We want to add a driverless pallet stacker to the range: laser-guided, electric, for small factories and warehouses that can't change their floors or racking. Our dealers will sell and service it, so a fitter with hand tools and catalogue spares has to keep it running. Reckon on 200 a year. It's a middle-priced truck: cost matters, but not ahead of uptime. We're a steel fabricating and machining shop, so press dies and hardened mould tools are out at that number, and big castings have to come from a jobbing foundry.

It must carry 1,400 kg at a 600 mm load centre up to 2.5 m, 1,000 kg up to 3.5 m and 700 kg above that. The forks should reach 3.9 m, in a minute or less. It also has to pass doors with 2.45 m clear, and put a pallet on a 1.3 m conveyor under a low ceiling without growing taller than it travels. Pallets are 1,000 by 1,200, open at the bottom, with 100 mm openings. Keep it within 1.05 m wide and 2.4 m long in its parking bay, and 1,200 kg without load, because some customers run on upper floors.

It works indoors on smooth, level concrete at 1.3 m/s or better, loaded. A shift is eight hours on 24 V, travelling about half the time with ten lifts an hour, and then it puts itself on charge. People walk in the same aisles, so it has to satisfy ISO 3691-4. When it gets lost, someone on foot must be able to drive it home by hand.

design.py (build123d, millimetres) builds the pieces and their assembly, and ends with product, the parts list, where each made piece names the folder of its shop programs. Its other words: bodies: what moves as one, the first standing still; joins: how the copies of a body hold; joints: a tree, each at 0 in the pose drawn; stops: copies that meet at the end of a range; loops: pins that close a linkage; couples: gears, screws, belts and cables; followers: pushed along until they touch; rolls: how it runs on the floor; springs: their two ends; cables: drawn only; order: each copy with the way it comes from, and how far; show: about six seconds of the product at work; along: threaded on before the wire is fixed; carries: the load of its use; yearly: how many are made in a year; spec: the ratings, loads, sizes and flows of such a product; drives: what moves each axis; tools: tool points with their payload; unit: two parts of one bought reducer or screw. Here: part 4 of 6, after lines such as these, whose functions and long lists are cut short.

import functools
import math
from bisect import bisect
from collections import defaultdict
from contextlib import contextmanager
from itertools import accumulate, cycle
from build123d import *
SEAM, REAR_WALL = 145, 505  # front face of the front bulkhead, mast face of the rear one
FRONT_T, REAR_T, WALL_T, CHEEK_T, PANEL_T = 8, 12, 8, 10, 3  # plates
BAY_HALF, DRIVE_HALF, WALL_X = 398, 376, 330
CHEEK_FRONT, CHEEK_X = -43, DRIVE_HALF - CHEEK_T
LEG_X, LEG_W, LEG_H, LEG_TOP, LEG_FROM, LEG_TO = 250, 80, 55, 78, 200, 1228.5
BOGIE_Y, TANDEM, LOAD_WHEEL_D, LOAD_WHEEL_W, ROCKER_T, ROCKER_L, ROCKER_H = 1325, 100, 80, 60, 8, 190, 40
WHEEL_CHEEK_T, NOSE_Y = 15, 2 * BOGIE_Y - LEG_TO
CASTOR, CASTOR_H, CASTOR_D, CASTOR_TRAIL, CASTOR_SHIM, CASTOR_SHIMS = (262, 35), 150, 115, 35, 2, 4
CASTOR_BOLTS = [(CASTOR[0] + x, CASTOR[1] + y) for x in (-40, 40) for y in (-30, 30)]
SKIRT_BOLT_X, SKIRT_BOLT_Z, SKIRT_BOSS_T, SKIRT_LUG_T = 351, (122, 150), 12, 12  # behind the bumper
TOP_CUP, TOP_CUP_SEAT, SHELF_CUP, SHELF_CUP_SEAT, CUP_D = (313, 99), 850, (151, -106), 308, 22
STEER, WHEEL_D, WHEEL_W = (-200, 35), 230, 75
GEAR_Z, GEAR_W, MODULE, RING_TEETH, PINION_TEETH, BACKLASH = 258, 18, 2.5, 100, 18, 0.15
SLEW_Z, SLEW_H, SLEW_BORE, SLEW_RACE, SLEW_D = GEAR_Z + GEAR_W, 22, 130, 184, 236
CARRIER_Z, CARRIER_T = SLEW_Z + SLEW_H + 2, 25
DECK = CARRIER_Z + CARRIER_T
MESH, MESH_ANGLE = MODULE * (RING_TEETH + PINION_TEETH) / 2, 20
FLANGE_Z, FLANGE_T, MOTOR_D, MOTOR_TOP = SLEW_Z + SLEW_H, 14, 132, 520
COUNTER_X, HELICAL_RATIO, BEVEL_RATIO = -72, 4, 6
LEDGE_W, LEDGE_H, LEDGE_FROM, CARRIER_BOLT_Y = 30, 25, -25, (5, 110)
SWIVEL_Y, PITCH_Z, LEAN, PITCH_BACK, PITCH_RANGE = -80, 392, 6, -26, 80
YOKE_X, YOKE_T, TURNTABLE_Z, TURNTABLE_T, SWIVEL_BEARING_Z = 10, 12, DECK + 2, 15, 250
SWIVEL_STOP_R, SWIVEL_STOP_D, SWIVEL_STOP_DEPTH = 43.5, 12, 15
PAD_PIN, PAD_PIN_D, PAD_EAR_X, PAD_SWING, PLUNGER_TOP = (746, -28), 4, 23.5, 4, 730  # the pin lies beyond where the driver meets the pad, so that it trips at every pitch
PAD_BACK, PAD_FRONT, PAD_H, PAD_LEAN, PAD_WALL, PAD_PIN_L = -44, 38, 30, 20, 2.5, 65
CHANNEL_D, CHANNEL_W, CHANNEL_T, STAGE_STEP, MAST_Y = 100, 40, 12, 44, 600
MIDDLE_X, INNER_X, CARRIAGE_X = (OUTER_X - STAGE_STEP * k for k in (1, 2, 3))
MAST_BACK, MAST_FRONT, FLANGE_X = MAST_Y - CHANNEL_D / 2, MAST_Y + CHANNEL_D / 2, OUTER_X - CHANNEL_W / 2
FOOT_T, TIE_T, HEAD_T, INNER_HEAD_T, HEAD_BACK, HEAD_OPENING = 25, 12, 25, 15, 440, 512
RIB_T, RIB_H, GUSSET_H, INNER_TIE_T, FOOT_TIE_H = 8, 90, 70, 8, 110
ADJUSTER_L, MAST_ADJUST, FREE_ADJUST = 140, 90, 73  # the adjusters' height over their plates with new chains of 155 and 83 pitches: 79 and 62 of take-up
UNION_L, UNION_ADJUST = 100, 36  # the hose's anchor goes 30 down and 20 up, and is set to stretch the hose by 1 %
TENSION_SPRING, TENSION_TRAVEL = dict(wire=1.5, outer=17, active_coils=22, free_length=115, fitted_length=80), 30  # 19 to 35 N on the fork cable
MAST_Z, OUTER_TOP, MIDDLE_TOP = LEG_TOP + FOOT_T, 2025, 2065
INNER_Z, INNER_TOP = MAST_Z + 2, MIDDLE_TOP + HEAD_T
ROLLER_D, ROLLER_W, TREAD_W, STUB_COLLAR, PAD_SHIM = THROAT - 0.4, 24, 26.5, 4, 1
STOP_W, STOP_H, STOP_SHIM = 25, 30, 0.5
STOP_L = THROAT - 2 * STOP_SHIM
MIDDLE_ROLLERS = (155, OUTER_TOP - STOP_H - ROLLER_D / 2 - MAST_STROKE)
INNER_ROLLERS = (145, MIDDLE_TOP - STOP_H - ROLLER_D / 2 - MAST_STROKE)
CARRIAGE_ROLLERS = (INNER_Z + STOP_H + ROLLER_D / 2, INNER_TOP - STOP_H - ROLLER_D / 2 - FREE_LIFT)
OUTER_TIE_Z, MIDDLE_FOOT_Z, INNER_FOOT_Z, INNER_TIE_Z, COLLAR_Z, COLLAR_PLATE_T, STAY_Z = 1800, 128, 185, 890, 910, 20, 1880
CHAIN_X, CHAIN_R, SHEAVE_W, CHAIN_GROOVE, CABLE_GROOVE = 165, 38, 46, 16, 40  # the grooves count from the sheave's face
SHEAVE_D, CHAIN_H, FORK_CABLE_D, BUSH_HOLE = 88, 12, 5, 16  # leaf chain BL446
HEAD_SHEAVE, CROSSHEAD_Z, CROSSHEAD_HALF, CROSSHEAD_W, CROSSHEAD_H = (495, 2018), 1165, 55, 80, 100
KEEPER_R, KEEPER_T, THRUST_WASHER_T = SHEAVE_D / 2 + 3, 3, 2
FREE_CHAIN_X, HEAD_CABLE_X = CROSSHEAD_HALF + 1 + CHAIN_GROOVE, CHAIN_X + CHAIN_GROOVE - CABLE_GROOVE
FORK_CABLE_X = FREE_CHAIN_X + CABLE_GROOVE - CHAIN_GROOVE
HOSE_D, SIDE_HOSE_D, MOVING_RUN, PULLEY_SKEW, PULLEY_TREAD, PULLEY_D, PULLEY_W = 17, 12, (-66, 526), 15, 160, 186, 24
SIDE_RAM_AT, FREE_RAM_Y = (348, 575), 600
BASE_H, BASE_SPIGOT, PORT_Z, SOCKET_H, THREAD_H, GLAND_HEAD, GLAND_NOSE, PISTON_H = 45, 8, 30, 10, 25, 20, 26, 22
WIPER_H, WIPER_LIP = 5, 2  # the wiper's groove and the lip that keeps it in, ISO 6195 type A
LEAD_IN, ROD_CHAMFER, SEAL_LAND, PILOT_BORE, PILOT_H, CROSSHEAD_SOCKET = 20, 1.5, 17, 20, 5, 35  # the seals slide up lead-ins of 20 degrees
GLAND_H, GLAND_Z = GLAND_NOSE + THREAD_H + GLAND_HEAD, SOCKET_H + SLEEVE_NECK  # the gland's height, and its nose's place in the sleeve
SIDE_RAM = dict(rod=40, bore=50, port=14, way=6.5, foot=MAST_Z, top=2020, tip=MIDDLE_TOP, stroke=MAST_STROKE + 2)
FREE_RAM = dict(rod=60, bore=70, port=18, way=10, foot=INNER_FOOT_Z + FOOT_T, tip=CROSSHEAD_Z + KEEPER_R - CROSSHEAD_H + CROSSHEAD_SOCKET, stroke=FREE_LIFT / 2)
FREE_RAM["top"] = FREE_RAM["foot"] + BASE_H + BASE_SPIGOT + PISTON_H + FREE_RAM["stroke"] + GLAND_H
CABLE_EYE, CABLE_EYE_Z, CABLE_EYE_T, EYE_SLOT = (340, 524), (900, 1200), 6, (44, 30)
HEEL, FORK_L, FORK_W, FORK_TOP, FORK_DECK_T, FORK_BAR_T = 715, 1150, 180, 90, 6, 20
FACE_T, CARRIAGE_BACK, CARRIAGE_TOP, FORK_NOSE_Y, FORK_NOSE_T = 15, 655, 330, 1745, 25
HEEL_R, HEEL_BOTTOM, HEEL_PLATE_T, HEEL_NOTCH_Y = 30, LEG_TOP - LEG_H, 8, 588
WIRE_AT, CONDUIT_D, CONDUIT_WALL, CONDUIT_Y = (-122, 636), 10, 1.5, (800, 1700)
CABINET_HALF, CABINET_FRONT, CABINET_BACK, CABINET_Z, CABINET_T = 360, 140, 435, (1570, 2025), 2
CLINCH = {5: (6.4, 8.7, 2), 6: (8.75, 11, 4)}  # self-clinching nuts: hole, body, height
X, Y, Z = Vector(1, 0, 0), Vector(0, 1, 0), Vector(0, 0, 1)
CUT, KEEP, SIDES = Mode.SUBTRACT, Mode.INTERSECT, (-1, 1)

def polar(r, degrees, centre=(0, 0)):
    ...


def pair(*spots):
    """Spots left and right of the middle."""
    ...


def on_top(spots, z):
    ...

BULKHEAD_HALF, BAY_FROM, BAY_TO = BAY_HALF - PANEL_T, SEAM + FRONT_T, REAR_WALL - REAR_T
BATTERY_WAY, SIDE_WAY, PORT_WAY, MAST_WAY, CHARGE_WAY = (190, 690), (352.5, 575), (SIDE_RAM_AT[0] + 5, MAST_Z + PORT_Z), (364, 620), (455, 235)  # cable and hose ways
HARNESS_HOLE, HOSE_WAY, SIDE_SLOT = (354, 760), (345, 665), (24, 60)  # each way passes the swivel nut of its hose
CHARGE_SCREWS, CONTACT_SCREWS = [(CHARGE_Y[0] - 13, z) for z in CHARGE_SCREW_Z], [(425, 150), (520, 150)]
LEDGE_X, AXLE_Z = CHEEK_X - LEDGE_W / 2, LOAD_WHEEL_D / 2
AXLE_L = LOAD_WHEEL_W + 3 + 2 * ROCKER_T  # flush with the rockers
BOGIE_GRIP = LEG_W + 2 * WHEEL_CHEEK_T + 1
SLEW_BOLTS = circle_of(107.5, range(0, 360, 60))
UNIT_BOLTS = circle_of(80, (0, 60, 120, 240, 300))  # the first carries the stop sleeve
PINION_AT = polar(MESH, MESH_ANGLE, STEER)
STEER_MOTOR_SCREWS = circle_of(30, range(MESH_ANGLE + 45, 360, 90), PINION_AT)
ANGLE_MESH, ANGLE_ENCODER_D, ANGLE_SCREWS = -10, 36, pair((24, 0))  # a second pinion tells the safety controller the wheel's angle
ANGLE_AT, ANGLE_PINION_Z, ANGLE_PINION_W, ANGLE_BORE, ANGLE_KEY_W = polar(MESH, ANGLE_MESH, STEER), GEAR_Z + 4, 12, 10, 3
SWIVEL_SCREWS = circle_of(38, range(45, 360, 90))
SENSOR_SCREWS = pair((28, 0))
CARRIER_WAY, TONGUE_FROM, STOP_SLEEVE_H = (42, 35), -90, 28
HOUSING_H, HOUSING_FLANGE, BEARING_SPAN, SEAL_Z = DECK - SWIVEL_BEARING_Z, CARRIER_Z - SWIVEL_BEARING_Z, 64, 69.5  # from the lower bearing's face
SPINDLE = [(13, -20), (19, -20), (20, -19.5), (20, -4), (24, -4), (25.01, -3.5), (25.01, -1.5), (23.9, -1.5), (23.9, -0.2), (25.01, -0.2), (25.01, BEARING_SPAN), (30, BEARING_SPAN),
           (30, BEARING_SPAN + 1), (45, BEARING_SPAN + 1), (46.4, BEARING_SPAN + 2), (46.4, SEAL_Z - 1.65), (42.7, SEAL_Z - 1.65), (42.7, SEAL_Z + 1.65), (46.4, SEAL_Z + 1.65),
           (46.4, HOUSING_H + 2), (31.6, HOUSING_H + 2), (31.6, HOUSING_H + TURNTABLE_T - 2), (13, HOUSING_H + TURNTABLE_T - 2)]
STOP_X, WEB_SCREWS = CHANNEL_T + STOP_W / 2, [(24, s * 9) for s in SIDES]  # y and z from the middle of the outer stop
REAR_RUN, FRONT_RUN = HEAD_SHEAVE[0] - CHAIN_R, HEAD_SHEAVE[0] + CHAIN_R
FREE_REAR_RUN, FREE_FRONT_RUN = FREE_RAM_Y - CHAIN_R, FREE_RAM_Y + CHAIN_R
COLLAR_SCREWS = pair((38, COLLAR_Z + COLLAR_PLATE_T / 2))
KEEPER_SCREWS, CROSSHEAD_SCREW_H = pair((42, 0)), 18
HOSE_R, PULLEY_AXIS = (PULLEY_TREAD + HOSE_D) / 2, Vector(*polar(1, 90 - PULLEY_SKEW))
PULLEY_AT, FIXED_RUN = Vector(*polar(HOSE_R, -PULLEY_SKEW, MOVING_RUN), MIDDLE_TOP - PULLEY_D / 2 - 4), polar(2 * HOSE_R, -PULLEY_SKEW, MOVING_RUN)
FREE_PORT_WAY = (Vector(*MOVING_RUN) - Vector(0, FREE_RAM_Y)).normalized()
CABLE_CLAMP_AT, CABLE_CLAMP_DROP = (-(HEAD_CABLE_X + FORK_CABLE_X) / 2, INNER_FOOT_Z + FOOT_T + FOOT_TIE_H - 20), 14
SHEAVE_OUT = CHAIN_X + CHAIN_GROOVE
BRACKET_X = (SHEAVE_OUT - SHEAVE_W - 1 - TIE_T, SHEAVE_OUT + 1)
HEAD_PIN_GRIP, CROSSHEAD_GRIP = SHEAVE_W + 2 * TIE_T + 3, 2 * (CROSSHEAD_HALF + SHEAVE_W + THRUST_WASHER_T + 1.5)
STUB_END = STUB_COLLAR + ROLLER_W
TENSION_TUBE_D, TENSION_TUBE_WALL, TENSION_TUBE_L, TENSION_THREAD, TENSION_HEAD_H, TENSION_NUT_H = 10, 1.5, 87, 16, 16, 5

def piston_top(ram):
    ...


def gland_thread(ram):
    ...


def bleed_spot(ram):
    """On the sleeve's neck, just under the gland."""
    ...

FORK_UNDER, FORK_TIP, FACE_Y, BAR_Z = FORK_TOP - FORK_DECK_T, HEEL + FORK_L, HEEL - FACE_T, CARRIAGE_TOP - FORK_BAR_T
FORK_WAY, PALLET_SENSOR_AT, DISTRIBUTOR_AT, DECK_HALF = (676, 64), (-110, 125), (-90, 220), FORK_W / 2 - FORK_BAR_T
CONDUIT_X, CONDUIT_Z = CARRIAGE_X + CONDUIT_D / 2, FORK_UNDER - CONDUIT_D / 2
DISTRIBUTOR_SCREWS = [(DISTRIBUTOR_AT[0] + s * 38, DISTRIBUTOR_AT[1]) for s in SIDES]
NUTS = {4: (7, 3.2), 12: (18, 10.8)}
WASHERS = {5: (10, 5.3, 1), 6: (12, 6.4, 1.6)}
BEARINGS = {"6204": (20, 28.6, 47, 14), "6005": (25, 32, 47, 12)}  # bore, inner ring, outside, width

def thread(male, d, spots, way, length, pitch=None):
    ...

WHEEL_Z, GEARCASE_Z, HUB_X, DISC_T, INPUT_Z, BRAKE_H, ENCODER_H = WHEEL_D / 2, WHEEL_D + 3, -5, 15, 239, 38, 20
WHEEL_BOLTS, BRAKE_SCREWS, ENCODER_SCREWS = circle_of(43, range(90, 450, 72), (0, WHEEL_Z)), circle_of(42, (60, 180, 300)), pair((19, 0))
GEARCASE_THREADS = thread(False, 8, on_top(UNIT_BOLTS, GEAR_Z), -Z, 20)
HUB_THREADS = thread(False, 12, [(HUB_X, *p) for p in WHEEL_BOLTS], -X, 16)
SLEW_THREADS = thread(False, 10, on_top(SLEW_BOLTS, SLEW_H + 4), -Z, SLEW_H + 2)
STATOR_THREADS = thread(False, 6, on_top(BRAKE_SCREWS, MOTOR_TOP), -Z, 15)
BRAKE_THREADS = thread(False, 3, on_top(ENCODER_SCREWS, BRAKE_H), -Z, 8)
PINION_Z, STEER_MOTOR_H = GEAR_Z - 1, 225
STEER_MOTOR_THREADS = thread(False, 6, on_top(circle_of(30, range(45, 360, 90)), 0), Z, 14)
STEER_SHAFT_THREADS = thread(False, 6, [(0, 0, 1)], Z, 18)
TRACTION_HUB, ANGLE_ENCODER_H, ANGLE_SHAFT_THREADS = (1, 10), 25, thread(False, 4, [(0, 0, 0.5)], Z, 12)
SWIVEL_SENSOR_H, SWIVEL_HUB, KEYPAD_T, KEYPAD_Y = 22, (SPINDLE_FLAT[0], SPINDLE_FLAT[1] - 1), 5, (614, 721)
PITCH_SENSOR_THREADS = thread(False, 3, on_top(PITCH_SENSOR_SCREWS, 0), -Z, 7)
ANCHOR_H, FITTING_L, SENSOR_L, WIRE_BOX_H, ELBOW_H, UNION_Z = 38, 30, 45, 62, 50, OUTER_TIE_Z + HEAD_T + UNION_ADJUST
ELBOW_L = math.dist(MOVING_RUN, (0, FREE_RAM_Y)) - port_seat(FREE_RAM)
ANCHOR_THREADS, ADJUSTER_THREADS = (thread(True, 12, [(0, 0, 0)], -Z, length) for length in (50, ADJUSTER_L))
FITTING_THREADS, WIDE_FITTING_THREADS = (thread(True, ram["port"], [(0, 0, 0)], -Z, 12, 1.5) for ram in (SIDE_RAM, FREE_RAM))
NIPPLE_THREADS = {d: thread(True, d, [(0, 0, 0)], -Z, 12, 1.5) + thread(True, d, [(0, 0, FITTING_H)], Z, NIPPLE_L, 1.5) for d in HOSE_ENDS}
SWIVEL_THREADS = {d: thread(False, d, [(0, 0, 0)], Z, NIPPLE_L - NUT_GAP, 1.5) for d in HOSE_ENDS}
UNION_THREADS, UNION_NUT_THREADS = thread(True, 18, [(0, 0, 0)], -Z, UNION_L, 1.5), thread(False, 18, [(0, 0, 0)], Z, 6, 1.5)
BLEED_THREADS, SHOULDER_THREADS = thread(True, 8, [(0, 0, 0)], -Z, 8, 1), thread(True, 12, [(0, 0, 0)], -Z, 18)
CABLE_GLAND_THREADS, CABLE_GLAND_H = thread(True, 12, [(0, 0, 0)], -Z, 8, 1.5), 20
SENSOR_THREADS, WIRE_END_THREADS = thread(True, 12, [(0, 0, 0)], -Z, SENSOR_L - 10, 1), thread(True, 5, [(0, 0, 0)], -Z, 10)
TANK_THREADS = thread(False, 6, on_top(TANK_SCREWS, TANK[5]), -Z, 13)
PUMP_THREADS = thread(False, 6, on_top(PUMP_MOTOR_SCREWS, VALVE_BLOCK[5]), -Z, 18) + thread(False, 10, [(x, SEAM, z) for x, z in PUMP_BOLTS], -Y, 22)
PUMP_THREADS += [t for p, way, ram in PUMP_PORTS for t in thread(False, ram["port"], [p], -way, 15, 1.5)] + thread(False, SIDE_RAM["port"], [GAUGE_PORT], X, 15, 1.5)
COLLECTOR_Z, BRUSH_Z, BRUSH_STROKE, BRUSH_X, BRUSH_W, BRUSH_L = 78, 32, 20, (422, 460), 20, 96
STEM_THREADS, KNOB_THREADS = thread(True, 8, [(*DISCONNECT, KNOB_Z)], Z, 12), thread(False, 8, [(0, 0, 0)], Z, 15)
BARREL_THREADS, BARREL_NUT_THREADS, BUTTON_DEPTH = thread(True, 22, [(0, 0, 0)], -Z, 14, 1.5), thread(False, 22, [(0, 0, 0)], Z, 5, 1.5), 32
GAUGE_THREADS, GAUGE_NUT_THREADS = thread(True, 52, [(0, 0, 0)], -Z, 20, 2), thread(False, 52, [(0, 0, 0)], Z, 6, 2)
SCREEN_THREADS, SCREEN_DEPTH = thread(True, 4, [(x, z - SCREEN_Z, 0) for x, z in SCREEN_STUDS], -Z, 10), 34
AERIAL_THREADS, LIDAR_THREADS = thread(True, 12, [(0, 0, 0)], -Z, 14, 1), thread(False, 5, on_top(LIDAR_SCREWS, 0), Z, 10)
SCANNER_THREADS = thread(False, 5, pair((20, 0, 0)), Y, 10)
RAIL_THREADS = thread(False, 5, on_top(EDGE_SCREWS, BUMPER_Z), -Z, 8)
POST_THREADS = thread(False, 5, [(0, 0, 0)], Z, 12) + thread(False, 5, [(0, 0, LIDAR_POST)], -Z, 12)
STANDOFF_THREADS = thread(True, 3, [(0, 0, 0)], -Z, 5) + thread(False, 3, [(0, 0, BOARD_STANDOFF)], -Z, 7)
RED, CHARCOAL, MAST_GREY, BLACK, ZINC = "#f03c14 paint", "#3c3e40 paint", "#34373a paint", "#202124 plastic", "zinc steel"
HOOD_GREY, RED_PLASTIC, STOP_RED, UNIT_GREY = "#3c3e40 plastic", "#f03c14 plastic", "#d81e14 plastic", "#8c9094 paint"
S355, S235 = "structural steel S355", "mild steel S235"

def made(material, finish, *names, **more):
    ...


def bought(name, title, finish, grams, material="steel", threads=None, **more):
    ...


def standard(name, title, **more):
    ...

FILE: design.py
made(S355, MAST_GREY, "Drive carrier", "Outer channel", "Middle channel", "Inner channel", "Mast foot", "Mast mount", "Outer tie", "Ram stay", "Cable eye", "Guard post", "Cabinet post",
     "Tie gusset", "Middle foot", "Middle head", "Head rib", "Sheave bracket", "Pulley bracket", "Inner foot", "Inner foot tie", "Inner tie", "Inner head", "Roller stub", "Ram collar", "Crosshead",
     "Carriage cheek", "Fork bar", "Fork deck", "Fork nose", "Carriage face", "Heel plate", "Carriage top bar", "Carriage tie")
made(S235, MAST_GREY, "Chain keeper", "Fork conduit", "Nip guard")
made(S355, ZINC, "Stop block", "Stop sleeve", "Steering stop", "Swivel housing")
made(S355, "blackened steel", "Turntable", "Yoke cheek")
made("alloy steel 42CrMo4", "blackened steel", "Ring gear", "Steering pinion", "Encoder pinion", "Swivel spindle")
made("hardened shaft steel", "steel", "Bogie pin", "Wheel axle", "Head pin", "Crosshead pin")
made("steel C45", "blackened steel", "Sheave")
made("stainless steel 303", "stainless steel", "Throttle shaft")
made("acetal (POM)", "white plastic", "Side pad")
made("aluminium 6061-T6", "aluminium", "Tensioner head")
made("stainless steel 304", "stainless steel", "Tensioner spring")
made("stainless steel 304", "stainless steel", "Tensioner tube",
     threads=thread(True, TENSION_TUBE_D, [(0, 0, 0), (0, 0, TENSION_TUBE_L - TENSION_THREAD)], Z, TENSION_THREAD, 1))
made("PC", "clear", "Mast guard")
made(S235, CHARCOAL, "Cabinet wrap", "Cabinet side", "Cabinet door", "Cabinet bracket", "Lidar plate", "Lidar guard", "Bumper plate", "Bumper wall", "Bumper side", "Scanner roof", "Charging box")
made("aluminium 5052-H32", "aluminium", "Mounting plate", "Heat plate")
made("FR4", "green plastic", "Stop relay board")
for kind, ram in (("Side ram", SIDE_RAM), ("Free ram", FREE_RAM)):  # oil HLP 22, seals 90 Shore A
    size = gland_thread(ram)
    made(S355, MAST_GREY, f"{kind} base", f"{kind} barrel")
    made(S355, MAST_GREY, f"{kind} sleeve", threads=thread(False, size, [(0, 0, GLAND_Z + GLAND_NOSE)], Z, THREAD_H, 1.5))
    made("cast iron", "cast iron", f"{kind} gland", threads=thread(True, size, [(0, 0, GLAND_NOSE + 1)], Z, THREAD_H - 5, 1.5))
    made("cast iron", "cast iron", f"{kind} piston")
    made("steel C45", "chrome", f"{kind} rod")
    standard(f"{kind} O-ring", f"ORING {ram['bore'] - 4}x2.5", material="rubber NBR")
    bought(f"{kind} rod seal", f"rod seal NBR {ram['rod']} x {ram['rod'] + 8} x 5.8", "black rubber", 4, "rubber NBR")
    bought(f"{kind} wiper", f"rod wiper NBR {ram['rod']} x {ram['rod'] + 8} x {WIPER_H}, ISO 6195 type A", "black rubber", round(ram["rod"] / 10), "rubber NBR")

GEARBOX = "helical-bevel wheel gearbox 24:1, 500 N m, with taper roller output bearings and shaft seals"
bought("Gearcase", GEARBOX, "#26282a paint", 11500, "cast iron", GEARCASE_THREADS)
bought("Input pinion", GEARBOX, "steel", 170)
bought("Countershaft", GEARBOX, "steel", 1400)
bought("Output shaft", GEARBOX, "steel", 3700, threads=HUB_THREADS)
bought("Drive wheel", "polyurethane drive wheel 230 x 75 on an iron centre", "#a8402a plastic", 7500, "cast iron")
SLEWING = "sealed four-point slewing bearing 130 x 236 x 26"
bought("Slewing inner ring", SLEWING, "steel", 2300)
bought("Slewing outer ring", SLEWING, "steel", 3000, threads=SLEW_THREADS)
TRACTION = "AC traction motor 24 V 1.5 kW 3000 rpm"
bought("Traction stator", TRACTION, "aluminium", 12500, threads=STATOR_THREADS)
bought("Traction rotor", TRACTION, "steel", 5000)
BRAKE = "spring-applied brake 24 V 25 W 16 N m"
bought("Traction brake", BRAKE, "blackened steel", 1750, threads=BRAKE_THREADS)
bought("Brake disc", BRAKE, "steel", 250)
SPEED_ENCODER = "hollow-shaft safety encoder, sin/cos 1024 ppr, 24 V, PL d, with a second output for the drive"
bought("Traction encoder", SPEED_ENCODER, BLACK, 80, "PA6")
bought("Traction encoder hub", SPEED_ENCODER, "stainless steel", 20)
ANGLE_ENCODER = "absolute multi-turn safety encoder 36 mm, 24 V, PL d, with keyed 10 mm shaft"
bought("Angle encoder", ANGLE_ENCODER, "aluminium", 190, "aluminium")
bought("Angle encoder shaft", ANGLE_ENCODER, "stainless steel", 35, threads=ANGLE_SHAFT_THREADS)
bought("Encoder washer", "shaft end washer 4.3 x 15 x 1.5", ZINC, 2)
STEERING = "servo motor 24 V 165 W with 50:1 gear head and multi-turn absolute encoder"
bought("Steering motor", STEERING, "#26282a paint", 4200, threads=STEER_MOTOR_THREADS)
bought("Steering motor shaft", STEERING, "steel", 420, threads=STEER_SHAFT_THREADS)
bought("Pinion washer", "shaft end washer 6.6 x 28 x 3", ZINC, 14)
CASTOR_UNIT = "heavy-duty swivel castor 115 x 50, 600 kg, polyurethane"
bought("Castor plate", CASTOR_UNIT, ZINC, 700)
bought("Castor fork", CASTOR_UNIT, ZINC, 900)
bought("Castor wheel", CASTOR_UNIT, "#a8402a plastic", 1500)
bought("Load wheel", "polyurethane load roller 80 x 60 on a steel core", "#4a3830 plastic", 800)
bought("Wheel shim", "shim ring DIN 988 20 x 28 x 1.5", "steel", 4)
bought("Wheel sleeve", "spacer tube 20 x 28 x 32", "steel", 76)
standard("Bogie clip", "DIN6799 12")
for kind, size in (("Wheel", "6204"), ("Swivel", "6005")):
    standard(f"{kind} bearing inner ring", f"BEARING {size}")
    standard(f"{kind} bearing outer ring", f"BEARING {size}")
bought("Circlip", "circlip DIN 471 25 x 1.2", "blackened steel", 2, "spring steel", flexible=True)
SWIVEL_SENSOR = "two-channel hollow-shaft angle encoder 24 V, for a 20 mm shaft with flat"
bought("Swivel sensor", SWIVEL_SENSOR, BLACK, 100, "PA6")
bought("Swivel sensor hub", SWIVEL_SENSOR, "stainless steel", 30)
bought("Pitch bush", "wrapped flanged bush, PTFE lined, 16 x 18 x 12, flange 24 x 1", "bronze", 7, "bronze")
bought("Sheave bush", "wrapped plain bush, PTFE lined, 25 x 28 x 45", "bronze", 42, "bronze")
standard("Pitch pin", "ISO2338 16x90")
standard("Pad pin", f"ISO2338 {PAD_PIN_D}x{PAD_PIN_L}")
for name, d, length in (("Pitch stop pin", 10, 80), ("Spring foot pin", 8, 40), ("Spring top pin", 8, 70), ("Swivel stop pin", SWIVEL_STOP_D, 30)):
    bought(name, f"hardened dowel pin ISO 8734 {d} x {length}", "steel", round(0.0062 * d * d * length), "hardened shaft steel")
standard("Swivel O-ring", "ORING 42x2.5", material="rubber NBR")
bought("Gas spring rod", "gas spring 10/22, 1200 N, stroke 40", "chrome", 100)
bought("Gas spring tube", "gas spring 10/22, 1200 N, stroke 40", "#202124 paint", 140)
bought("Throttle case", "self-centring Hall throttle potentiometer 24 V", BLACK, 25, "PA6")
bought("Throttle hub", "self-centring Hall throttle potentiometer 24 V", BLACK, 5, "PA6")
bought("Reversing switch", "plunger switch 24 V, spring return", BLACK, 6, "PA6")
bought("Reversing plunger", "plunger switch 24 V, spring return", BLACK, 2, "PA6")
PITCH_SENSOR = "two-channel through-shaft Hall angle sensor 24 V, for a 16 mm shaft"
bought("Pitch sensor", PITCH_SENSOR, BLACK, 12, "PA6", PITCH_SENSOR_THREADS)
bought("Pitch sensor rotor", PITCH_SENSOR, BLACK, 2, "PA6")
bought("Keypad", "CAN tiller keypad 24 V: lift, lower, horn", "#55585c plastic", 60, "PA6")
bought("Pivot cap", "hole plug 35", BLACK, 5, "PA6")
# Each roller is picked from five grades, 75.1 to 76.1 in steps of 0.25, to run 0.3 to 0.55 free in its rail
MAST_ROLLER = f"sealed mast roller bearing 30 x {ROLLER_D:g} x {TREAD_W}, graded"
bought("Roller inner ring", MAST_ROLLER, "steel", 110)
bought("Mast roller", MAST_ROLLER, "steel", 630)
bought("Thrust washer", "support washer DIN 988 25 x 35 x 2", "steel", 7)
bought("Pad shim", "shim ring 13 x 36 x 1", "steel", 7)  # picked from 0.5 to 2, to leave the pad 0.4 off the web
bought("Stop shim", f"shim ring DIN 988 8 x 14 x {STOP_SHIM}", "steel", 0.4)  # picked from 0.2 to 1, to fill the rail's throat
bought("Chain anchor", "leaf chain anchor M12 x 50 for BL446, with end pin and split pin", "blackened steel", 155, threads=ANCHOR_THREADS)
bought("Chain adjuster", f"leaf chain anchor M12 x {ADJUSTER_L} for BL446, with end pin and split pin", "blackened steel", 225, threads=ADJUSTER_THREADS)
bought("Bleed plug", "taper plug DIN 906 M8 x 1", ZINC, 2, threads=BLEED_THREADS)
bought("Hose fitting", "straight adapter M14 x 1.5 to 8L, with burst valve", ZINC, 40, threads=NIPPLE_THREADS[14])
bought("Pump fitting", "straight adapter M14 x 1.5 to 8L", ZINC, 35, threads=NIPPLE_THREADS[14])
bought("Wide hose fitting", "straight adapter M18 x 1.5 to 12L", ZINC, 55, threads=NIPPLE_THREADS[18])
bought("Hose end", "swivel hose end 8L, DN 6", ZINC, 40, threads=SWIVEL_THREADS[14])
bought("Hose elbow", "swivel hose end 8L, DN 6, 90 degrees", ZINC, 65, threads=SWIVEL_THREADS[14])
bought("Wide hose end", "swivel hose end 12L, DN 10", ZINC, 65, threads=SWIVEL_THREADS[18])
bought("Wide hose elbow", "swivel hose end 12L, DN 10, 90 degrees", ZINC, 110, threads=SWIVEL_THREADS[18])
bought("Bulkhead union", f"bulkhead hose end 12L, M18 x 1.5 x {UNION_L}, DN 10", ZINC, 185, threads=UNION_THREADS)
bought("Union nut", "bulkhead lock nut M18 x 1.5", ZINC, 12, threads=UNION_NUT_THREADS)
bought("Ram elbow", "swivel elbow M18 x 1.5, DN 10, with burst valve", ZINC, 260, threads=WIDE_FITTING_THREADS)
bought("Hose pulley", "mast hose pulley 160 for DN 10, self-lubricating polyamide", BLACK, 330, "PA6")
bought("Pulley screw", "shoulder screw ISO 7379 16 x 25, M12", "blackened steel", 90, threads=SHOULDER_THREADS)
bought("Cable clamp", "two-part cable clamp for 5 mm", BLACK, 3, "PA6")
bought("Cable gland", "cable gland M12 x 1.5 for 3 to 6.5 mm cable", BLACK, 4, "PA6", CABLE_GLAND_THREADS)
standard("Tensioner nut", "ISO4035 M10x1")
bought("Pressure sensor", "two-channel pressure sensor 250 bar, 24 V, M14 x 1.5", "stainless steel", 70, threads=FITTING_THREADS)
PUMP = "hydraulic power pack 24 V 3 kW, 170 bar, 7.6 l tank, with start contactor and check, relief and proportional lowering valves"
bought("Pump valve block", PUMP, "aluminium", 4500, "aluminium", PUMP_THREADS)
bought("Pump tank", PUMP, "#e6e2d2 plastic", 6600, "HDPE", TANK_THREADS)
bought("Pump motor", PUMP, "#202124 paint", 10500)
bought("Draw-wire encoder", "absolute draw-wire encoder 5 m, 24 V", "aluminium", 600, "aluminium")
bought("Wire end", "draw-wire end fitting M5", "stainless steel", 6, threads=WIRE_END_THREADS)
bought("Photoelectric sensor", "photoelectric sensor M12, 24 V", "nickel", 25, "brass", SENSOR_THREADS)
standard("Sensor nut", "ISO4035 M12x1")
bought("Sensor distributor", "four-way sensor distributor 24 V", BLACK, 110, "PA6")
bought("Battery", "LiFePO4 battery 24 V 212 Ah 5400 Wh with protection board and thermistor", "#26282a paint", 90000)
for name, title, grams in (("Traction controller", "AC motor controller 24 V 250 A with key input, pre-charge, two-channel safe torque off and safe brake output", 1700),
                           ("Steering controller", "steering servo drive 24 V 40 A with key input, pre-charge and two-channel safe torque off", 700),
                           ("Main contactor", "main contactor 24 V 250 A with mirror contact", 650), ("Charging contactor", "charging contactor 24 V 125 A", 450),
                           ("Main fuses", "fuse holder with 300 A drive fuse, 125 A charging fuse and three 10 A control fuses", 240),
                           ("Drive fuses", "fuse holder with 160 A traction fuse, 200 A pump fuse and 30 A steering fuse", 240), ("Minus bar", "covered minus busbar 300 A, five studs", 280),
                           ("Input module", "CAN safety module 24 V, PL d, with encoder inputs and valve outputs", 550), ("Navigation computer", "fanless navigation computer 24 V 35 W with isolated CAN port", 2100),
                           ("Safety controller", "safety controller 24 V 8 W, PL d, with isolated CAN port", 800), ("Network switch", "Ethernet switch with radio 24 V 6 W", 400),
                           ("Converter", "isolated DC converter 24 V 200 W", 600)):
    bought(name, title, UNIT_GREY, grams, "aluminium")
DISCONNECT_UNIT = "emergency battery disconnect switch 24 V 250 A, latching push-pull"
bought("Disconnect switch", DISCONNECT_UNIT, BLACK, 440, "PA6")
bought("Disconnect stem", DISCONNECT_UNIT, ZINC, 90, threads=STEM_THREADS)
bought("Disconnect knob", "mushroom knob 44, M8", STOP_RED, 25, "PA6", KNOB_THREADS)
bought("Horn", "disc horn 24 V 1.5 A", "#202124 paint", 180)
COLLECTOR = f"two-pole spring-loaded charging collector 24 V 100 A, stroke {BRUSH_STROKE}"
bought("Charging collector", COLLECTOR, BLACK, 550, "PA6")
bought("Charging brushes", COLLECTOR, "copper", 600, "copper")
bought("Start button", "lit push button 22 mm, 24 V", "#e8ecf8 plastic", 30, "PA6", BARREL_THREADS)
bought("Reset button", "push button 22 mm, 24 V", BLACK, 30, "PA6", BARREL_THREADS)
bought("Key switch", "key switch 22 mm, 24 V", "nickel", 55, "zinc", BARREL_THREADS)
bought("Service socket", "service socket 22 mm with cap", BLACK, 30, "PA6", BARREL_THREADS)
bought("Stop button", "emergency stop button 22 mm, two channels, 24 V", STOP_RED, 55, "PA6", BARREL_THREADS)
bought("Stop collar", "emergency stop collar 60 x 22.5", "#f0b400 plastic", 4, "PA6")
bought("Sounder", "voice sounder 24 V 3 W", "#6c7074 plastic", 90, "ABS", BARREL_THREADS)
bought("Barrel nut", "lock ring M22 x 1.5", BLACK, 3, "PA6", BARREL_NUT_THREADS)
bought("Battery gauge", "battery gauge and hour meter 52 mm, 24 V", BLACK, 70, "ABS", GAUGE_THREADS)
bought("Gauge nut", "lock ring M52 x 2", BLACK, 8, "PA6", GAUGE_NUT_THREADS)
bought("Touchscreen", "touchscreen 7 inch, 24 V 8 W", BLACK, 520, "ABS", SCREEN_THREADS)
bought("Touchscreen glass", "touchscreen 7 inch, 24 V 8 W", "#6a6e78 plastic", 50, "glass")
bought("Beacon base", "LED beacon 24 V 3 W", "#d8dad8 plastic", 150, "ABS", BARREL_THREADS)
bought("Beacon lens", "LED beacon 24 V 3 W", "#6ee63c plastic", 70, "PC")
bought("Aerial", "WLAN aerial, M12 foot", BLACK, 30, "ABS", AERIAL_THREADS)
NAVIGATION_LIDAR, SAFETY_SCANNER = "navigation lidar 360 degrees, 24 V 10 W", "safety laser scanner 24 V 4 W, PL d"
bought("Lidar body", NAVIGATION_LIDAR, "#202124 paint", 700, "aluminium", LIDAR_THREADS)
bought("Lidar window", NAVIGATION_LIDAR, "#701420 plastic", 90, "PC")
bought("Lidar cap", NAVIGATION_LIDAR, "#202124 paint", 60, "aluminium")
bought("Scanner body", SAFETY_SCANNER, "#202124 paint", 380, "aluminium", SCANNER_THREADS)
bought("Scanner window", SAFETY_SCANNER, "#10181c plastic", 70, "PC")
bought("Safety edge", "pressure-sensitive safety edge 48 x 40, 24 V, on a curved rail", "black rubber", 1500, "rubber EPDM")
bought("Safety edge rail", "pressure-sensitive safety edge 48 x 40, 24 V, on a curved rail", "aluminium", 900, "aluminium", RAIL_THREADS)
GROMMETS = {"Harness grommet": (22, 13, CABINET_T), "Cable grommet": (14, 10, CABINET_T), "Charging grommet": (26, 22, PANEL_T), "Bulkhead grommet": (18, 13, FRONT_T),
            "Battery grommet": (44, 36, FRONT_T), "Mast grommet": (48, 42, REAR_T), "Port grommet": (36, 30, REAR_T), "Hose grommet": (36, 30, FRONT_T),
            "Carrier grommet": (40, 34, CARRIER_T)}  # hole, bore, plate
for name, (hole, bore, t) in GROMMETS.items():
    bought(name, f"grommet for a {hole} mm hole in {t} mm plate", "black rubber", math.ceil((hole ** 2 - bore ** 2) * (t + 8) / 1000), "rubber EPDM")
# The bushes come in halves, so that a plug passes the hole, and grip the cable
bought("Cable bush", f"split strain-relief grommet for {FORK_CABLE_D} mm cable, {BUSH_HOLE} mm hole in {FORK_BAR_T} mm plate", "black rubber", 6, "rubber EPDM")
bought("Spindle grommet", "sleeve grommet for a 13 mm bore", "black rubber", 2, "rubber EPDM")
bought("Eye trim", f"edge trim for {CABLE_EYE_T} mm plate, cut to length", "black rubber", 3, "rubber EPDM")
bought("Slot trim", f"edge trim for {FRONT_T} mm plate, cut to length", "black rubber", 5, "rubber EPDM")
bought("Lock collar", "cup washer M6, 22 x 5", BLACK, 2, "PA6")
bought("Lidar spacer", "hexagon spacer M5 x 45", ZINC, 25, threads=POST_THREADS)
bought("Board spacer", "hexagon spacer M3 x 10 with stud", "brass", 2, "brass", STANDOFF_THREADS)


# ======== Places, joins and order of assembly ========

PLACES, BODIES, JOINS, ORDER = defaultdict(list), defaultdict(list, frame=[]), [], []
BENCH = [("frame", ORDER)]  # the body and the steps of each group that is being built
SCREW_NAMES = {"ISO4762": "Cap screw", "ISO7380": "Button screw", "ISO10642": "Countersunk screw"}
HERE, HAND = [Location()], {-1: "left", 1: "right"}


def at(spot, way=Z, x_dir=None):
    return Location(Plane(origin=spot, x_dir=x_dir, z_dir=way))


def across(y, x=0, z=0):
    """A plate across the truck, with its back at y."""
    return at((x, y, z), -Y, X)


def lengthwise(x, t):
    """A plate along the truck on each side, from x outward."""
    return [at((-x - t, 0, 0), X, Y), at((x, 0, 0), X, Y)]


def facing(x, y, z):
    """Left and right copies, the left one turned about the vertical."""
    return [Pos(-x, y, z) * Rot(0, 0, 180), Pos(x, y, z)]


def flipped(z, t=0):
    """Left and right copies, the left one turned over."""
    return [Pos(0, 0, z + t) * Rot(0, 180, 0), Pos(0, 0, z)]


def spots_at(spots, z=None):
    return [Pos(*p) for p in (spots if z is None else on_top(spots, z))]


def coming(way, travel):
    if isinstance(way, list):
        return {"path": [list(move) for move in way]}
    return {"from": list(Vector(way).normalized()), "travel": travel} if way else {}


def numbered(name, places, on):
    names = [f"{name}-{len(PLACES[name]) + k + 1}" for k in range(len(places))]
    PLACES[name] += places
    BODIES[on or BENCH[-1][0]] += names
    return names


def join(kind, these, *others):
    for those in others:
        JOINS.extend([a, b, kind] for a, b in zip(these, cycle(those)))


def put(name, places, way=None, travel=0, on=None, **joins):
    """One step. A word such as weld or press names the copies that these are joined to, taken in turn."""
    names = numbered(name, places, on)
    BENCH[-1][1].append({"put": names, **coming(way, travel)})
    for kind, others in joins.items():
        join(kind, names, *(others if isinstance(others, tuple) else [others]))
    return names


def put_unit(parts, place, way=None, travel=0):
    """The parts of one bought unit, each with its body."""
    names = [numbered(name, [place], on)[0] for name, on in parts.items()]
    BENCH[-1][1].append({"put": names, **coming(way, travel)})
    return names


def screws(kind, d, length, spots, out, on=None, then=()):
    """Screws in metal carry a locking patch, DIN 267-28. then: the further moves that take a screw out of a closed room."""
    name = standard(f"{SCREW_NAMES[kind]} M{d}x{length}", f"{kind} M{d}x{length}", **({"finish": ZINC} if kind == "ISO7380" else {}))
    return put(name, [at(p, out) for p in spots], [out * (length + 2), *then] if then else out, length + 2, on)


def cap_screws(d, length, spots, out=Z, on=None, then=()):
    return screws("ISO4762", d, length, spots, out, on, then)


def screws_on_washers(kind, d, length, spots, out, on=None, reach=40):
    put(standard(f"Washer M{d}", f"ISO7089 M{d}"), [at(p, out) for p in spots], out, reach, on)
    screws(kind, d, length, [Vector(p) + out * WASHERS[d][2] for p in spots], out, on)


def nuts(name, spots, out, travel=20):
    return put(name, [at(p, out) for p in spots], out, travel)


def upright(spots, y):
    return [(x, y, z) for x, z in spots]


def around(centre, spots, z):
    return [(centre[0] + x, centre[1] + y, z) for x, y in spots]


@contextmanager
def group(name, way, travel=0, on=None):
    """What is built aside, and then put in as one."""
    BENCH.append((on or BENCH[-1][0], []))
    yield
    steps = BENCH.pop()[1]
    BENCH[-1][1].extend([{"group": name, "steps": steps}, {"put": [f"@{name}"], **coming(way, travel)}])


def copies(name, piece):
    return [place * piece for place in PLACES[name]]


for size in NUTS:
    standard(f"Nut M{size}", f"ISO4032 M{size}")

for size in CLINCH:
    standard(f"Clinch nut M{size}", f"CLINCH M{size}")
standard("Guard washer", "NYLON M6")
standard("Tapping screw", "TAPPING 2.9x13")


def weld_chassis():
    rear = put("Rear bulkhead", [across(REAR_WALL)])
    legs = put("Leg", spots_at(pair((LEG_X, LEG_FROM)), LEG_TOP - LEG_H / 2), -Z, 70, weld=rear)
    tie = put("Leg tie", [Pos(0, LEG_FROM, LEG_TOP)], -Y, 20, weld=(legs[:1], legs[1:]))
    floor = put("Bay floor", [Pos(0, 0, LEG_TOP)], Z, 760, weld=(rear, tie, legs[:1], legs[1:]))
    walls = put("Bay wall", lengthwise(WALL_X, WALL_T), -Y, 360, weld=(rear, floor, tie))
    wall = put("Front bulkhead", [across(BAY_FROM)], -Y, 20, weld=(walls[:1], walls[1:]))
    put("Left side panel", HERE, -X, 60, weld=(wall, rear))
    panel = put("Right side panel", HERE, X, 60, weld=(wall, rear))
    put("Clinch nut M6", [at((BULKHEAD_HALF, *p), -X) for p in CHARGE_SCREWS + CONTACT_SCREWS], -X, 5, press=panel)
    cheeks = put("Drive cheek", lengthwise(CHEEK_X, CHEEK_T), -Y, 200, weld=wall)
    put("Ledge", spots_at(pair((LEDGE_X, 0)), CARRIER_Z - LEDGE_H), -Y, 200, weld=(cheeks, wall))
    put("Castor bracket", [Pos(0, 0, CASTOR_H + CASTOR_SHIMS * CASTOR_SHIM)], -Y, 200, weld=(cheeks[1:], wall))
    put("Skirt lug", [at((-SKIRT_BOLT_X, CHEEK_FRONT, 0), Y, -X), across(CHEEK_FRONT + SKIRT_LUG_T, SKIRT_BOLT_X)], -Y, 20, weld=cheeks)
    put("Hood lug", facing(*TOP_CUP, TOP_CUP_SEAT - 8), Z, 40, weld=cheeks)
    outer = put("Wheel cheek", lengthwise(LEG_X + LEG_W / 2, WHEEL_CHEEK_T), Z, 70, weld=legs)
    inner = put("Wheel cheek", lengthwise(LEG_X - LEG_W / 2 - WHEEL_CHEEK_T, WHEEL_CHEEK_T), Z, 70, weld=legs)
    put("Leg nose", spots_at(pair((LEG_X, NOSE_Y)), LEG_TOP - 25), Y, 40, weld=(outer, inner))


def line_cable_ways():
    put("Battery grommet", [across(SEAM, *BATTERY_WAY)], -Y, 15)
    put("Hose grommet", [across(SEAM, *HOSE_WAY)], -Y, 15)
    put("Bulkhead grommet", [at(p, Y) for p in upright(pair(HARNESS_HOLE), BAY_FROM)], [Y * 15, Z * 150])
    put("Slot trim", [at(p, Y, X) for p in upright(pair(SIDE_WAY), BAY_FROM)], [Y * 15, Y * 100, Z * 320])
    put("Mast grommet", [at(p, Y) for p in upright(pair(MAST_WAY), REAR_WALL)], Y, 60)
    put("Port grommet", [at(p, Y) for p in upright(pair(PORT_WAY), REAR_WALL)], Y, 60)
    put("Charging grommet", [at((BAY_HALF, *CHARGE_WAY), X)], X, 10)


def bearing(kind, place, way, travel, inside, outside):
    return put_unit({f"{kind} bearing inner ring": inside, f"{kind} bearing outer ring": outside}, place, way, travel)


def fit_idlers():
    half, wide = LOAD_WHEEL_W / 2, BEARINGS["6204"][3]
    for s in SIDES:
        x, bogie, axles = s * LEG_X, f"{HAND[s]} bogie", [BOGIE_Y + k * TANDEM / 2 for k in SIDES]
        on_axles = lambda u: [at((x + u, y, AXLE_Z), X) for y in axles]
        with group(bogie, Z, 90, bogie):
            rocker = put("Rocker", [at((x - half - 1.5 - ROCKER_T, BOGIE_Y, AXLE_Z), X, Y)])
            put("Wheel axle", on_axles(-AXLE_L / 2), X, 12, press=rocker)
            put("Wheel shim", on_axles(-half - 1.5), X, 75)
            for k, y in enumerate(axles):
                body = f"{HAND[s]} load wheel {'AB'[k]}"
                with group(body, X, 75):
                    wheel = put("Load wheel", [at((x, y, AXLE_Z), X)], on=body)
                    put("Wheel sleeve", [at((x - half + wide, y, AXLE_Z), X)], X, 50)
                    for end in SIDES:
                        rings = bearing("Wheel", at((x + end * (half - wide), y, AXLE_Z), end * X), end * X, 20, bogie, body)
                        join("press", rings[1:], wheel)
            put("Wheel shim", on_axles(half), X, 12)
            put("Loose rocker", [at((x + half + 1.5, BOGIE_Y, AXLE_Z), X, Y)], X, 12)
        put("Bogie pin", [at((x, BOGIE_Y, AXLE_Z), X)], s * X, 125)
        put("Bogie clip", [at((x + end * (BOGIE_GRIP / 2 + 0.1), BOGIE_Y, AXLE_Z), end * X, -Z) for end in SIDES], Z, 55)
    for k in reversed(range(CASTOR_SHIMS)):
        put("Castor shim", [Pos(0, 0, CASTOR_H + k * CASTOR_SHIM)], -Z, 140)
    put_unit({"Castor plate": "frame", "Castor fork": "castor fork", "Castor wheel": "castor wheel"}, Pos(*CASTOR, 0), -Z, 130)
    PLACES["Castor wheel"][0] = at((CASTOR[0], CASTOR[1] + CASTOR_TRAIL, CASTOR_D / 2), X)
    cap_screws(10, 30, on_top(CASTOR_BOLTS, CASTOR_H - 6), -Z)


def in_mesh(angle, z):
    """A pinion's place at that angle round the ring gear, with its teeth in the gaps."""
    return Pos(*polar(MESH, angle, STEER), z) * Rot(0, 0, angle + 90 + (angle * RING_TEETH - 180) / PINION_TEETH)


def fit_angle_encoder():
    put_unit({"Angle encoder": "frame", "Angle encoder shaft": "encoder pinion"}, Pos(*ANGLE_AT, DECK), Z, 70)
    PLACES["Angle encoder shaft"][0] = in_mesh(ANGLE_MESH, ANGLE_PINION_Z)
    cap_screws(4, 12, around(ANGLE_AT, ANGLE_SCREWS, DECK + 4))
    put("Encoder pinion", [in_mesh(ANGLE_MESH, ANGLE_PINION_Z)], -Z, 15, "encoder pinion")
    put("Encoder washer", [Pos(*ANGLE_AT, ANGLE_PINION_Z - 1.5)], -Z, 10, "encoder pinion")
    cap_screws(4, 12, [(*ANGLE_AT, ANGLE_PINION_Z - 1.5)], -Z, "encoder pinion")


def fit_drive_module():
    unit, plain = Pos(*STEER, 0), [k for k in range(len(SLEW_BOLTS)) if k not in (2, 3, 4)]
    with group("drive module", -Y, 330):
        carrier = put("Drive carrier", [Pos(0, 0, CARRIER_Z)])
        put("Swivel stop pin", [Pos(0, SWIVEL_Y - SWIVEL_STOP_R, DECK - SWIVEL_STOP_DEPTH)], Z, 18, press=carrier)
        put("Carrier grommet", [Pos(*CARRIER_WAY, DECK)], Z, 32)
        fit_tiller_bearing()
        put_unit({"Steering motor": "frame", "Steering motor shaft": "steering pinion"}, Pos(*PINION_AT, DECK) * Rot(0, 0, MESH_ANGLE), Z, 75)
        PLACES["Steering motor shaft"][0] = in_mesh(MESH_ANGLE, PINION_Z)
        cap_screws(6, 35, on_top(STEER_MOTOR_SCREWS, CARRIER_Z), -Z)
        put("Steering pinion", [in_mesh(MESH_ANGLE, PINION_Z)], -Z, 25, "steering pinion")
        put("Pinion washer", [Pos(*PINION_AT, PINION_Z - 3)], -Z, 10, "steering pinion")
        cap_screws(6, 18, [(*PINION_AT, PINION_Z - 3)], -Z, "steering pinion")
        fit_angle_encoder()
        put_unit({"Slewing inner ring": "drive unit", "Slewing outer ring": "frame"}, Pos(*STEER, SLEW_Z), -Z, 50)
        cap_screws(10, 45, around(STEER, [SLEW_BOLTS[k] for k in plain], DECK))
        with group("wheel gear", -Z, 45, "drive unit"):
            put_unit({"Gearcase": None, "Input pinion": "traction rotor", "Countershaft": "countershaft", "Output shaft": "drive wheel"}, unit)
            PLACES["Countershaft"][0] = unit * Pos(COUNTER_X, 0, 0)
            put("Drive wheel", [unit], X, 60, "drive wheel")
            cap_screws(12, 30, [(STEER[0] + HUB_X + DISC_T, STEER[1] + y, z) for y, z in WHEEL_BOLTS], X, "drive wheel")
            put("Ring gear", [Pos(*STEER, GEAR_Z)], Z, 35)
        with group("traction motor", Z, 80, "drive unit"):
            put_unit({"Traction stator": None, "Traction rotor": "traction rotor"}, unit)
            put_unit({"Traction brake": None, "Brake disc": "traction rotor"}, Pos(*STEER, MOTOR_TOP), Z, 55)
            cap_screws(6, 50, around(STEER, BRAKE_SCREWS, MOTOR_TOP + BRAKE_H))
            put_unit({"Traction encoder": None, "Traction encoder hub": "traction rotor"}, Pos(*STEER, MOTOR_TOP + BRAKE_H), Z, 15)
            cap_screws(3, 25, around(STEER, ENCODER_SCREWS, MOTOR_TOP + BRAKE_H + ENCODER_H))
        top = FLANGE_Z + FLANGE_T
        cap_screws(8, 70, around(STEER, UNIT_BOLTS[1:], top), on="drive unit")
        put("Stop sleeve", spots_at(around(STEER, UNIT_BOLTS[:1], top)), Z, 30, "drive unit")
        cap_screws(8, 100, around(STEER, UNIT_BOLTS[:1], top + STOP_SLEEVE_H), on="drive unit")
        put("Steering stop", [Pos(*STEER, DECK)], Z, 270)
        cap_screws(10, 50, around(STEER, SLEW_BOLTS[2:5], DECK + 8))
    cap_screws(12, 45, [(s * LEDGE_X, y, DECK) for s in SIDES for y in CARRIER_BOLT_Y])


def fit_tiller_bearing():
    axis, z, wide = (0, SWIVEL_Y), SWIVEL_BEARING_Z, BEARINGS["6005"][3]
    with group("swivel bearing", -Z, 40):
        housing = put("Swivel housing", [Pos(*axis, z)])
        rings = [bearing("Swivel", Pos(*axis, z + h), way, 26, "tiller base", "frame") for h, way in ((0, -Z), (BEARING_SPAN - wide, Z))]
    cap_screws(6, 20, around(axis, SWIVEL_SCREWS, CARRIER_Z - 8), -Z)
    with group("yoke", Z, 100, "tiller base"):
        table = put("Turntable", [Pos(*axis, TURNTABLE_Z)])
        spindle = put("Swivel spindle", [Pos(*axis, z)], -Z, 10, weld=table)
        cheeks = put("Yoke cheek", lengthwise(YOKE_X, YOKE_T), Z, 10, weld=table)
        for s, cheek in zip(SIDES, cheeks):
            put("Pitch bush", [at((s * (YOKE_X + YOKE_T), SWIVEL_Y, PITCH_Z), s * X)], s * X, 15, press=[cheek])
        put("Swivel O-ring", [Pos(*axis, z + SEAL_Z)], -Z, 95)
    for inside, outside in rings:
        JOINS.extend([[inside, spindle[0], "press"], [outside, housing[0], "press"]])
    put("Circlip", [Pos(*axis, z - 1.45)], -Z, 22, "tiller base")
    put("Spindle grommet", [at((*axis, z + SPINDLE[0][1]), -Z)], -Z, 15, "tiller base", press=spindle)
    put("Spindle grommet", [Pos(*axis, z + SPINDLE[-1][1])], [Z * 18, Y * -100], on="tiller base", press=spindle)
    put_unit({"Swivel sensor": None, "Swivel sensor hub": "tiller base"}, Pos(*axis, z), -Z, 25)
    cap_screws(4, 30, around(axis, SENSOR_SCREWS, z - SWIVEL_SENSOR_H), -Z)


def build_ram(kind, ram, spot, turn, moving, tag):
    """The barrel is welded, coated and flushed before plunger and seals go in."""
    level = lambda z: [Pos(*spot, z)]
    gland_z, piston_z = ram["top"] - GLAND_H, piston_top(ram) - PISTON_H
    base = put(f"{kind} base", [Pos(*spot, ram["foot"]) * Rot(0, 0, turn)])
    barrel = put(f"{kind} barrel", level(ram["foot"] + BASE_H), Z, 15, weld=base)
    if ram is FREE_RAM:
        put("Ram collar", [Pos(0, 0, COLLAR_Z)], Z, gland_z - COLLAR_Z + 5, weld=barrel)
    put(f"{kind} sleeve", level(gland_z - GLAND_Z), Z, 15, weld=barrel)
    with group(f"{tag} plunger", Z, ram["top"] - piston_z, moving):
        put(f"{kind} rod", level(piston_top(ram)))
        put(f"{kind} piston", level(piston_z), -Z, 10)
        cap_screws(12, 35, [(*spot, piston_z + 13)], -Z)
    with group(f"{tag} gland", Z, ram["tip"] - gland_z + 5):
        put(f"{kind} gland", level(gland_z))
        put(f"{kind} O-ring", level(gland_z + 8.65), -Z, 15)
        put(f"{kind} rod seal", level(ram["top"] - GLAND_HEAD + 3.1), Z, 20)
        put(f"{kind} wiper", level(ram["top"] - WIPER_LIP - WIPER_H), Z, 10)
    put("Bleed plug", [at(Vector(*spot, gland_z - GLAND_Z) + bleed_spot(ram), Y)], Y, 10)


ROLLERS = []  # each with its body, the body that carries it, and its centre


def fit_rollers(x, heights, rails):
    for s, rail in zip(SIDES, rails):
        seat = lambda out: [at((s * (x + out), MAST_Y, z), s * X) for z in heights]
        stubs = put("Roller stub", seat(0), s * X, 15, weld=[rail])
        for place, stub in zip(seat(STUB_COLLAR), stubs):
            body = f"mast roller {len(ROLLERS) + 1}"
            inner, _ = put_unit({"Roller inner ring": None, "Mast roller": body}, place, s * X, ROLLER_W + 3)
            join("press", [inner], [stub])
            ROLLERS.append((body, BENCH[-1][0], place.position + s * X * (ROLLER_W / 2)))
        put("Pad shim", seat(STUB_END), s * X, 5)
        put("Side pad", seat(STUB_END + PAD_SHIM), s * X, 15, press=stubs)


def fit_stops(x, z, way, on):
    for spot in pair((x - STOP_X, MAST_Y, z)):
        with group(f"stop {len(PLACES['Stop block']) + 1}", way, STOP_H + 30, on):
            put("Stop block", [Pos(*spot)])
            for s in SIDES:
                put("Stop shim", [at(Vector(spot) + s * Y * STOP_L / 2, s * Y)], s * Y, 5)
    for s in SIDES:
        screws("ISO10642", 8, 25, pair((x - STOP_X, MAST_Y + s * CHANNEL_D / 2, z)), s * Y, on)


def fit_anchors(spot, z, t):
    """The second nut locks the first."""
    put("Chain anchor", spots_at(pair(spot), z + t), Z, 55)
    for k in range(2):
        nuts("Nut M12", on_top(pair(spot), z - k * NUTS[12][1]), -Z, 32)


def fit_adjusters(spot, z, t, high):
    """The lower nut sets the chain's length, and the upper one locks it."""
    nuts("Nut M12", on_top(pair(spot), z + t), Z, 5)
    put("Chain adjuster", spots_at(pair(spot), z + t + high), Z, ADJUSTER_L + 2)
    nuts("Nut M12", on_top(pair(spot), z), -Z, ADJUSTER_L - high - t + 5)


TENSIONERS = {"mast tensioner": ("frame", Vector(-HEAD_CABLE_X, REAR_RUN, OUTER_TIE_Z), HEAD_T),  # each with its stage, the underside of its plate, and that plate's thickness
              "free tensioner": ("inner mast", Vector(-FORK_CABLE_X, FREE_REAR_RUN, COLLAR_Z), COLLAR_PLATE_T)}
TENSION_SEAT = -TENSION_SPRING["fitted_length"]
TENSION_FOOT, TENSION_TUBE_Z = TENSION_SEAT - TENSION_HEAD_H, -TENSION_TRAVEL - 10
TENSION_STOP = TENSION_TUBE_Z + TENSION_TUBE_L - 2 * TENSION_NUT_H - 2


def fit_tensioner(body):
    """It goes in from below; two nuts, locked on each other, keep it in when the cable is off."""
    _, spot, _ = TENSIONERS[body]
    with group(body, -Z, TENSION_TUBE_L, body):
        put("Tensioner head", [Pos(spot + Z * TENSION_FOOT)])
        put("Cable gland", [at(spot + Z * TENSION_FOOT, -Z)], -Z, 10)
        put("Tensioner tube", [Pos(spot + Z * TENSION_TUBE_Z)], Z, 12)
        put("Tensioner spring", [Pos(spot + Z * TENSION_SEAT)], Z, 130)
    for k in range(2):
        put("Tensioner nut", [at(spot + Z * (TENSION_STOP + k * TENSION_NUT_H), Z, Y)], Z, 14, body)


def fit_sheave(place, way, travel, body):
    with group(body, way, travel, body):
        sheave = put("Sheave", [place])
        put("Sheave bush", [place * Pos(0, 0, 0.5)], X, 50, press=sheave)


def fit_circlips(x, y, z, grip, on):
    for s in SIDES:
        put("Circlip", [at((x + s * (grip / 2 + 0.05), y, z), s * X)], s * X, 6, on)


def fit_sensor(spot, wall):
    put("Photoelectric sensor", [at(Vector(spot) - Y, Y)], Y, SENSOR_L + 2)
    nuts("Sensor nut", [Vector(spot) - Y * wall], -Y, SENSOR_L - wall + 3)


def build_carriage():
    face = put("Carriage face", [across(HEEL)])
    cheeks = put("Carriage cheek", lengthwise(CARRIAGE_X - FORK_BAR_T, FORK_BAR_T), -Z, 620, weld=face)
    plates = [put("Heel plate", [across(y, s * LEG_X) for s in SIDES], Z, 240, weld=cheeks) for y in (CARRIAGE_BACK + HEEL_PLATE_T, HEEL)]
    bars = put("Fork bar", lengthwise(LEG_X + DECK_HALF, FORK_BAR_T), -Z, 310, weld=tuple(plates))
    decks = put("Fork deck", spots_at(pair((LEG_X, 0)), FORK_UNDER), Y, 1220, weld=(cheeks, bars, *plates))
    put("Fork nose", spots_at(pair((LEG_X, 0)), FORK_UNDER - FORK_NOSE_T), -Z, 40, weld=(decks, cheeks, bars))
    put("Fork conduit", spots_at(pair((CONDUIT_X, 0, CONDUIT_Z))), -Z, 60, weld=decks)
    put("Carriage top bar", [Pos(0, 0, BAR_Z)], Z, 320, weld=tuple([name] for name in face + cheeks + bars + plates[0] + plates[1]))
    put("Carriage tie", [across(CARRIAGE_BACK + TIE_T, z=z) for z in (440, CARRIAGE_ROLLERS[1])], Y, 20, weld=(cheeks[:1], cheeks[1:]))
    fit_rollers(CARRIAGE_X, CARRIAGE_ROLLERS, cheeks)
    for s in SIDES:
        fit_sensor((s * LEG_X, FORK_TIP, FORK_UNDER - FORK_NOSE_T / 2), 20)
    fit_sensor((PALLET_SENSOR_AT[0], HEEL, PALLET_SENSOR_AT[1]), FACE_T)
    put("Sensor distributor", [across(FACE_Y, *DISTRIBUTOR_AT)], -Y, 20)
    cap_screws(4, 12, upright(DISTRIBUTOR_SCREWS, FACE_Y - 4), -Y)
    put("Wire end", [at((*WIRE_AT, BAR_Z), -Z)], -Z, 12)
    fit_anchors((FREE_CHAIN_X, FREE_FRONT_RUN), BAR_Z, FORK_BAR_T)
    put("Cable bush", [Pos(-FORK_CABLE_X, FREE_FRONT_RUN, CARRIAGE_TOP)], Z, 25)
    for s in SIDES:
        put("Cable bush", [at((s * (CARRIAGE_X - FORK_BAR_T), *FORK_WAY), -s * X)], -s * X, 25)


def build_crosshead():
    centre = Pos(0, FREE_RAM_Y, CROSSHEAD_Z)
    put("Crosshead", [centre])
    put("Crosshead pin", [at(centre.position, X)], X, 175)
    for s in SIDES:
        fit_sheave(at((s * (CROSSHEAD_HALF + 1), FREE_RAM_Y, CROSSHEAD_Z), s * X), s * X, 60, f"{HAND[s]} crosshead sheave")
        put("Thrust washer", [at((s * (CROSSHEAD_GRIP / 2 - THRUST_WASHER_T), FREE_RAM_Y, CROSSHEAD_Z), s * X)], s * X, 10)
    fit_circlips(0, FREE_RAM_Y, CROSSHEAD_Z, CROSSHEAD_GRIP, None)
    put("Chain keeper", [centre], Z, 65)
    cap_screws(6, 12, around((0, FREE_RAM_Y), KEEPER_SCREWS, CROSSHEAD_Z + KEEPER_R + KEEPER_T))


def build_inner_mast():
    foot = put("Inner foot", [Pos(0, 0, INNER_FOOT_Z)])
    rails = put("Inner channel", facing(INNER_X, MAST_Y, 0), Y, 110, weld=foot)
    each = (rails[:1], rails[1:])
    put("Inner foot tie", [across(MAST_BACK)], -Y, 40, weld=(foot, *each))
    put("Inner tie", [across(MAST_BACK)], -Y, 20, weld=each)
    put("Inner head", [Pos(0, 0, INNER_TOP)], Z, 20, weld=each)
    fit_rollers(INNER_X, INNER_ROLLERS, rails)
    fit_anchors((CHAIN_X, FRONT_RUN), INNER_FOOT_Z, FOOT_T)
    fit_stops(INNER_X, INNER_Z + STOP_H / 2, -Z, None)
    with group("carriage", Z, INNER_TOP + 20, "carriage"):
        build_carriage()
    fit_stops(INNER_X, INNER_TOP - STOP_H / 2, Z, None)
    with group("free ram", Z, INNER_TOP):
        build_ram("Free ram", FREE_RAM, (0, FREE_RAM_Y), math.degrees(math.atan2(FREE_PORT_WAY.Y, FREE_PORT_WAY.X)), "free ram", "free")
        fit_adjusters((FREE_CHAIN_X, FREE_REAR_RUN), COLLAR_Z, COLLAR_PLATE_T, FREE_ADJUST)
        with group("crosshead", Z, CROSSHEAD_SOCKET + 5, "free ram"):
            build_crosshead()
        cap_screws(8, 20, [(0, FREE_RAM_Y - CROSSHEAD_W / 2, FREE_RAM["tip"] - CROSSHEAD_SCREW_H)], -Y, "free ram")
    cap_screws(10, 35, [(0, FREE_RAM_Y, INNER_FOOT_Z)], -Z)
    screws("ISO7380", 10, 20, upright(COLLAR_SCREWS, MAST_BACK - INNER_TIE_T), -Y)  # their low heads pass the hose pulley
    fit_tensioner("free tensioner")
    put("Cable clamp", [across(MAST_BACK - INNER_TIE_T, *CABLE_CLAMP_AT)], -Y, 10)
    cap_screws(5, 10, [(CABLE_CLAMP_AT[0], MAST_BACK - INNER_TIE_T - 3, CABLE_CLAMP_AT[1] - CABLE_CLAMP_DROP)], -Y)


def build_middle_mast():
    foot = put("Middle foot", [Pos(0, 0, MIDDLE_FOOT_Z)])
    rails = put("Middle channel", facing(MIDDLE_X, MAST_Y, 0), Y, 110, weld=foot)
    head = put("Middle head", [Pos(0, 0, MIDDLE_TOP)], Z, 30, weld=(rails[:1], rails[1:]))
    put("Head rib", [across(HEAD_BACK + RIB_T, z=MIDDLE_TOP)], -Y, 20, weld=head)
    for x in BRACKET_X:
        put("Sheave bracket", lengthwise(x, TIE_T), -Z, 30, weld=head)
    seat = PULLEY_AT - PULLEY_AXIS * (PULLEY_W + 1) / 2
    put("Pulley bracket", [at(seat, -PULLEY_AXIS, PULLEY_AXIS.cross(Z))], -Z, 30, weld=head)
    fit_rollers(MIDDLE_X, MIDDLE_ROLLERS, rails)
    with group("inner mast", Z, INNER_TOP, "inner mast"):
        build_inner_mast()
    put("Ram elbow", [at(FREE_PORT, FREE_PORT_WAY, Z)], FREE_PORT_WAY, ELBOW_L + 30, "inner mast")
    fit_stops(MIDDLE_X, MIDDLE_TOP - STOP_H / 2, Z, None)
    for s in SIDES:
        middle = s * (SHEAVE_OUT - SHEAVE_W / 2)
        fit_sheave(at((s * SHEAVE_OUT, *HEAD_SHEAVE), -s * X), [Z * -95, Y * -120], 0, f"{HAND[s]} head sheave")
        put("Head pin", [at((middle, *HEAD_SHEAVE), X)], s * X, 85)
        fit_circlips(middle, *HEAD_SHEAVE, HEAD_PIN_GRIP, None)
    put("Hose pulley", [at(PULLEY_AT, PULLEY_AXIS)], PULLEY_AXIS, 200, "hose pulley")
    put("Pulley screw", [at(seat, PULLEY_AXIS)], PULLEY_AXIS, 50)
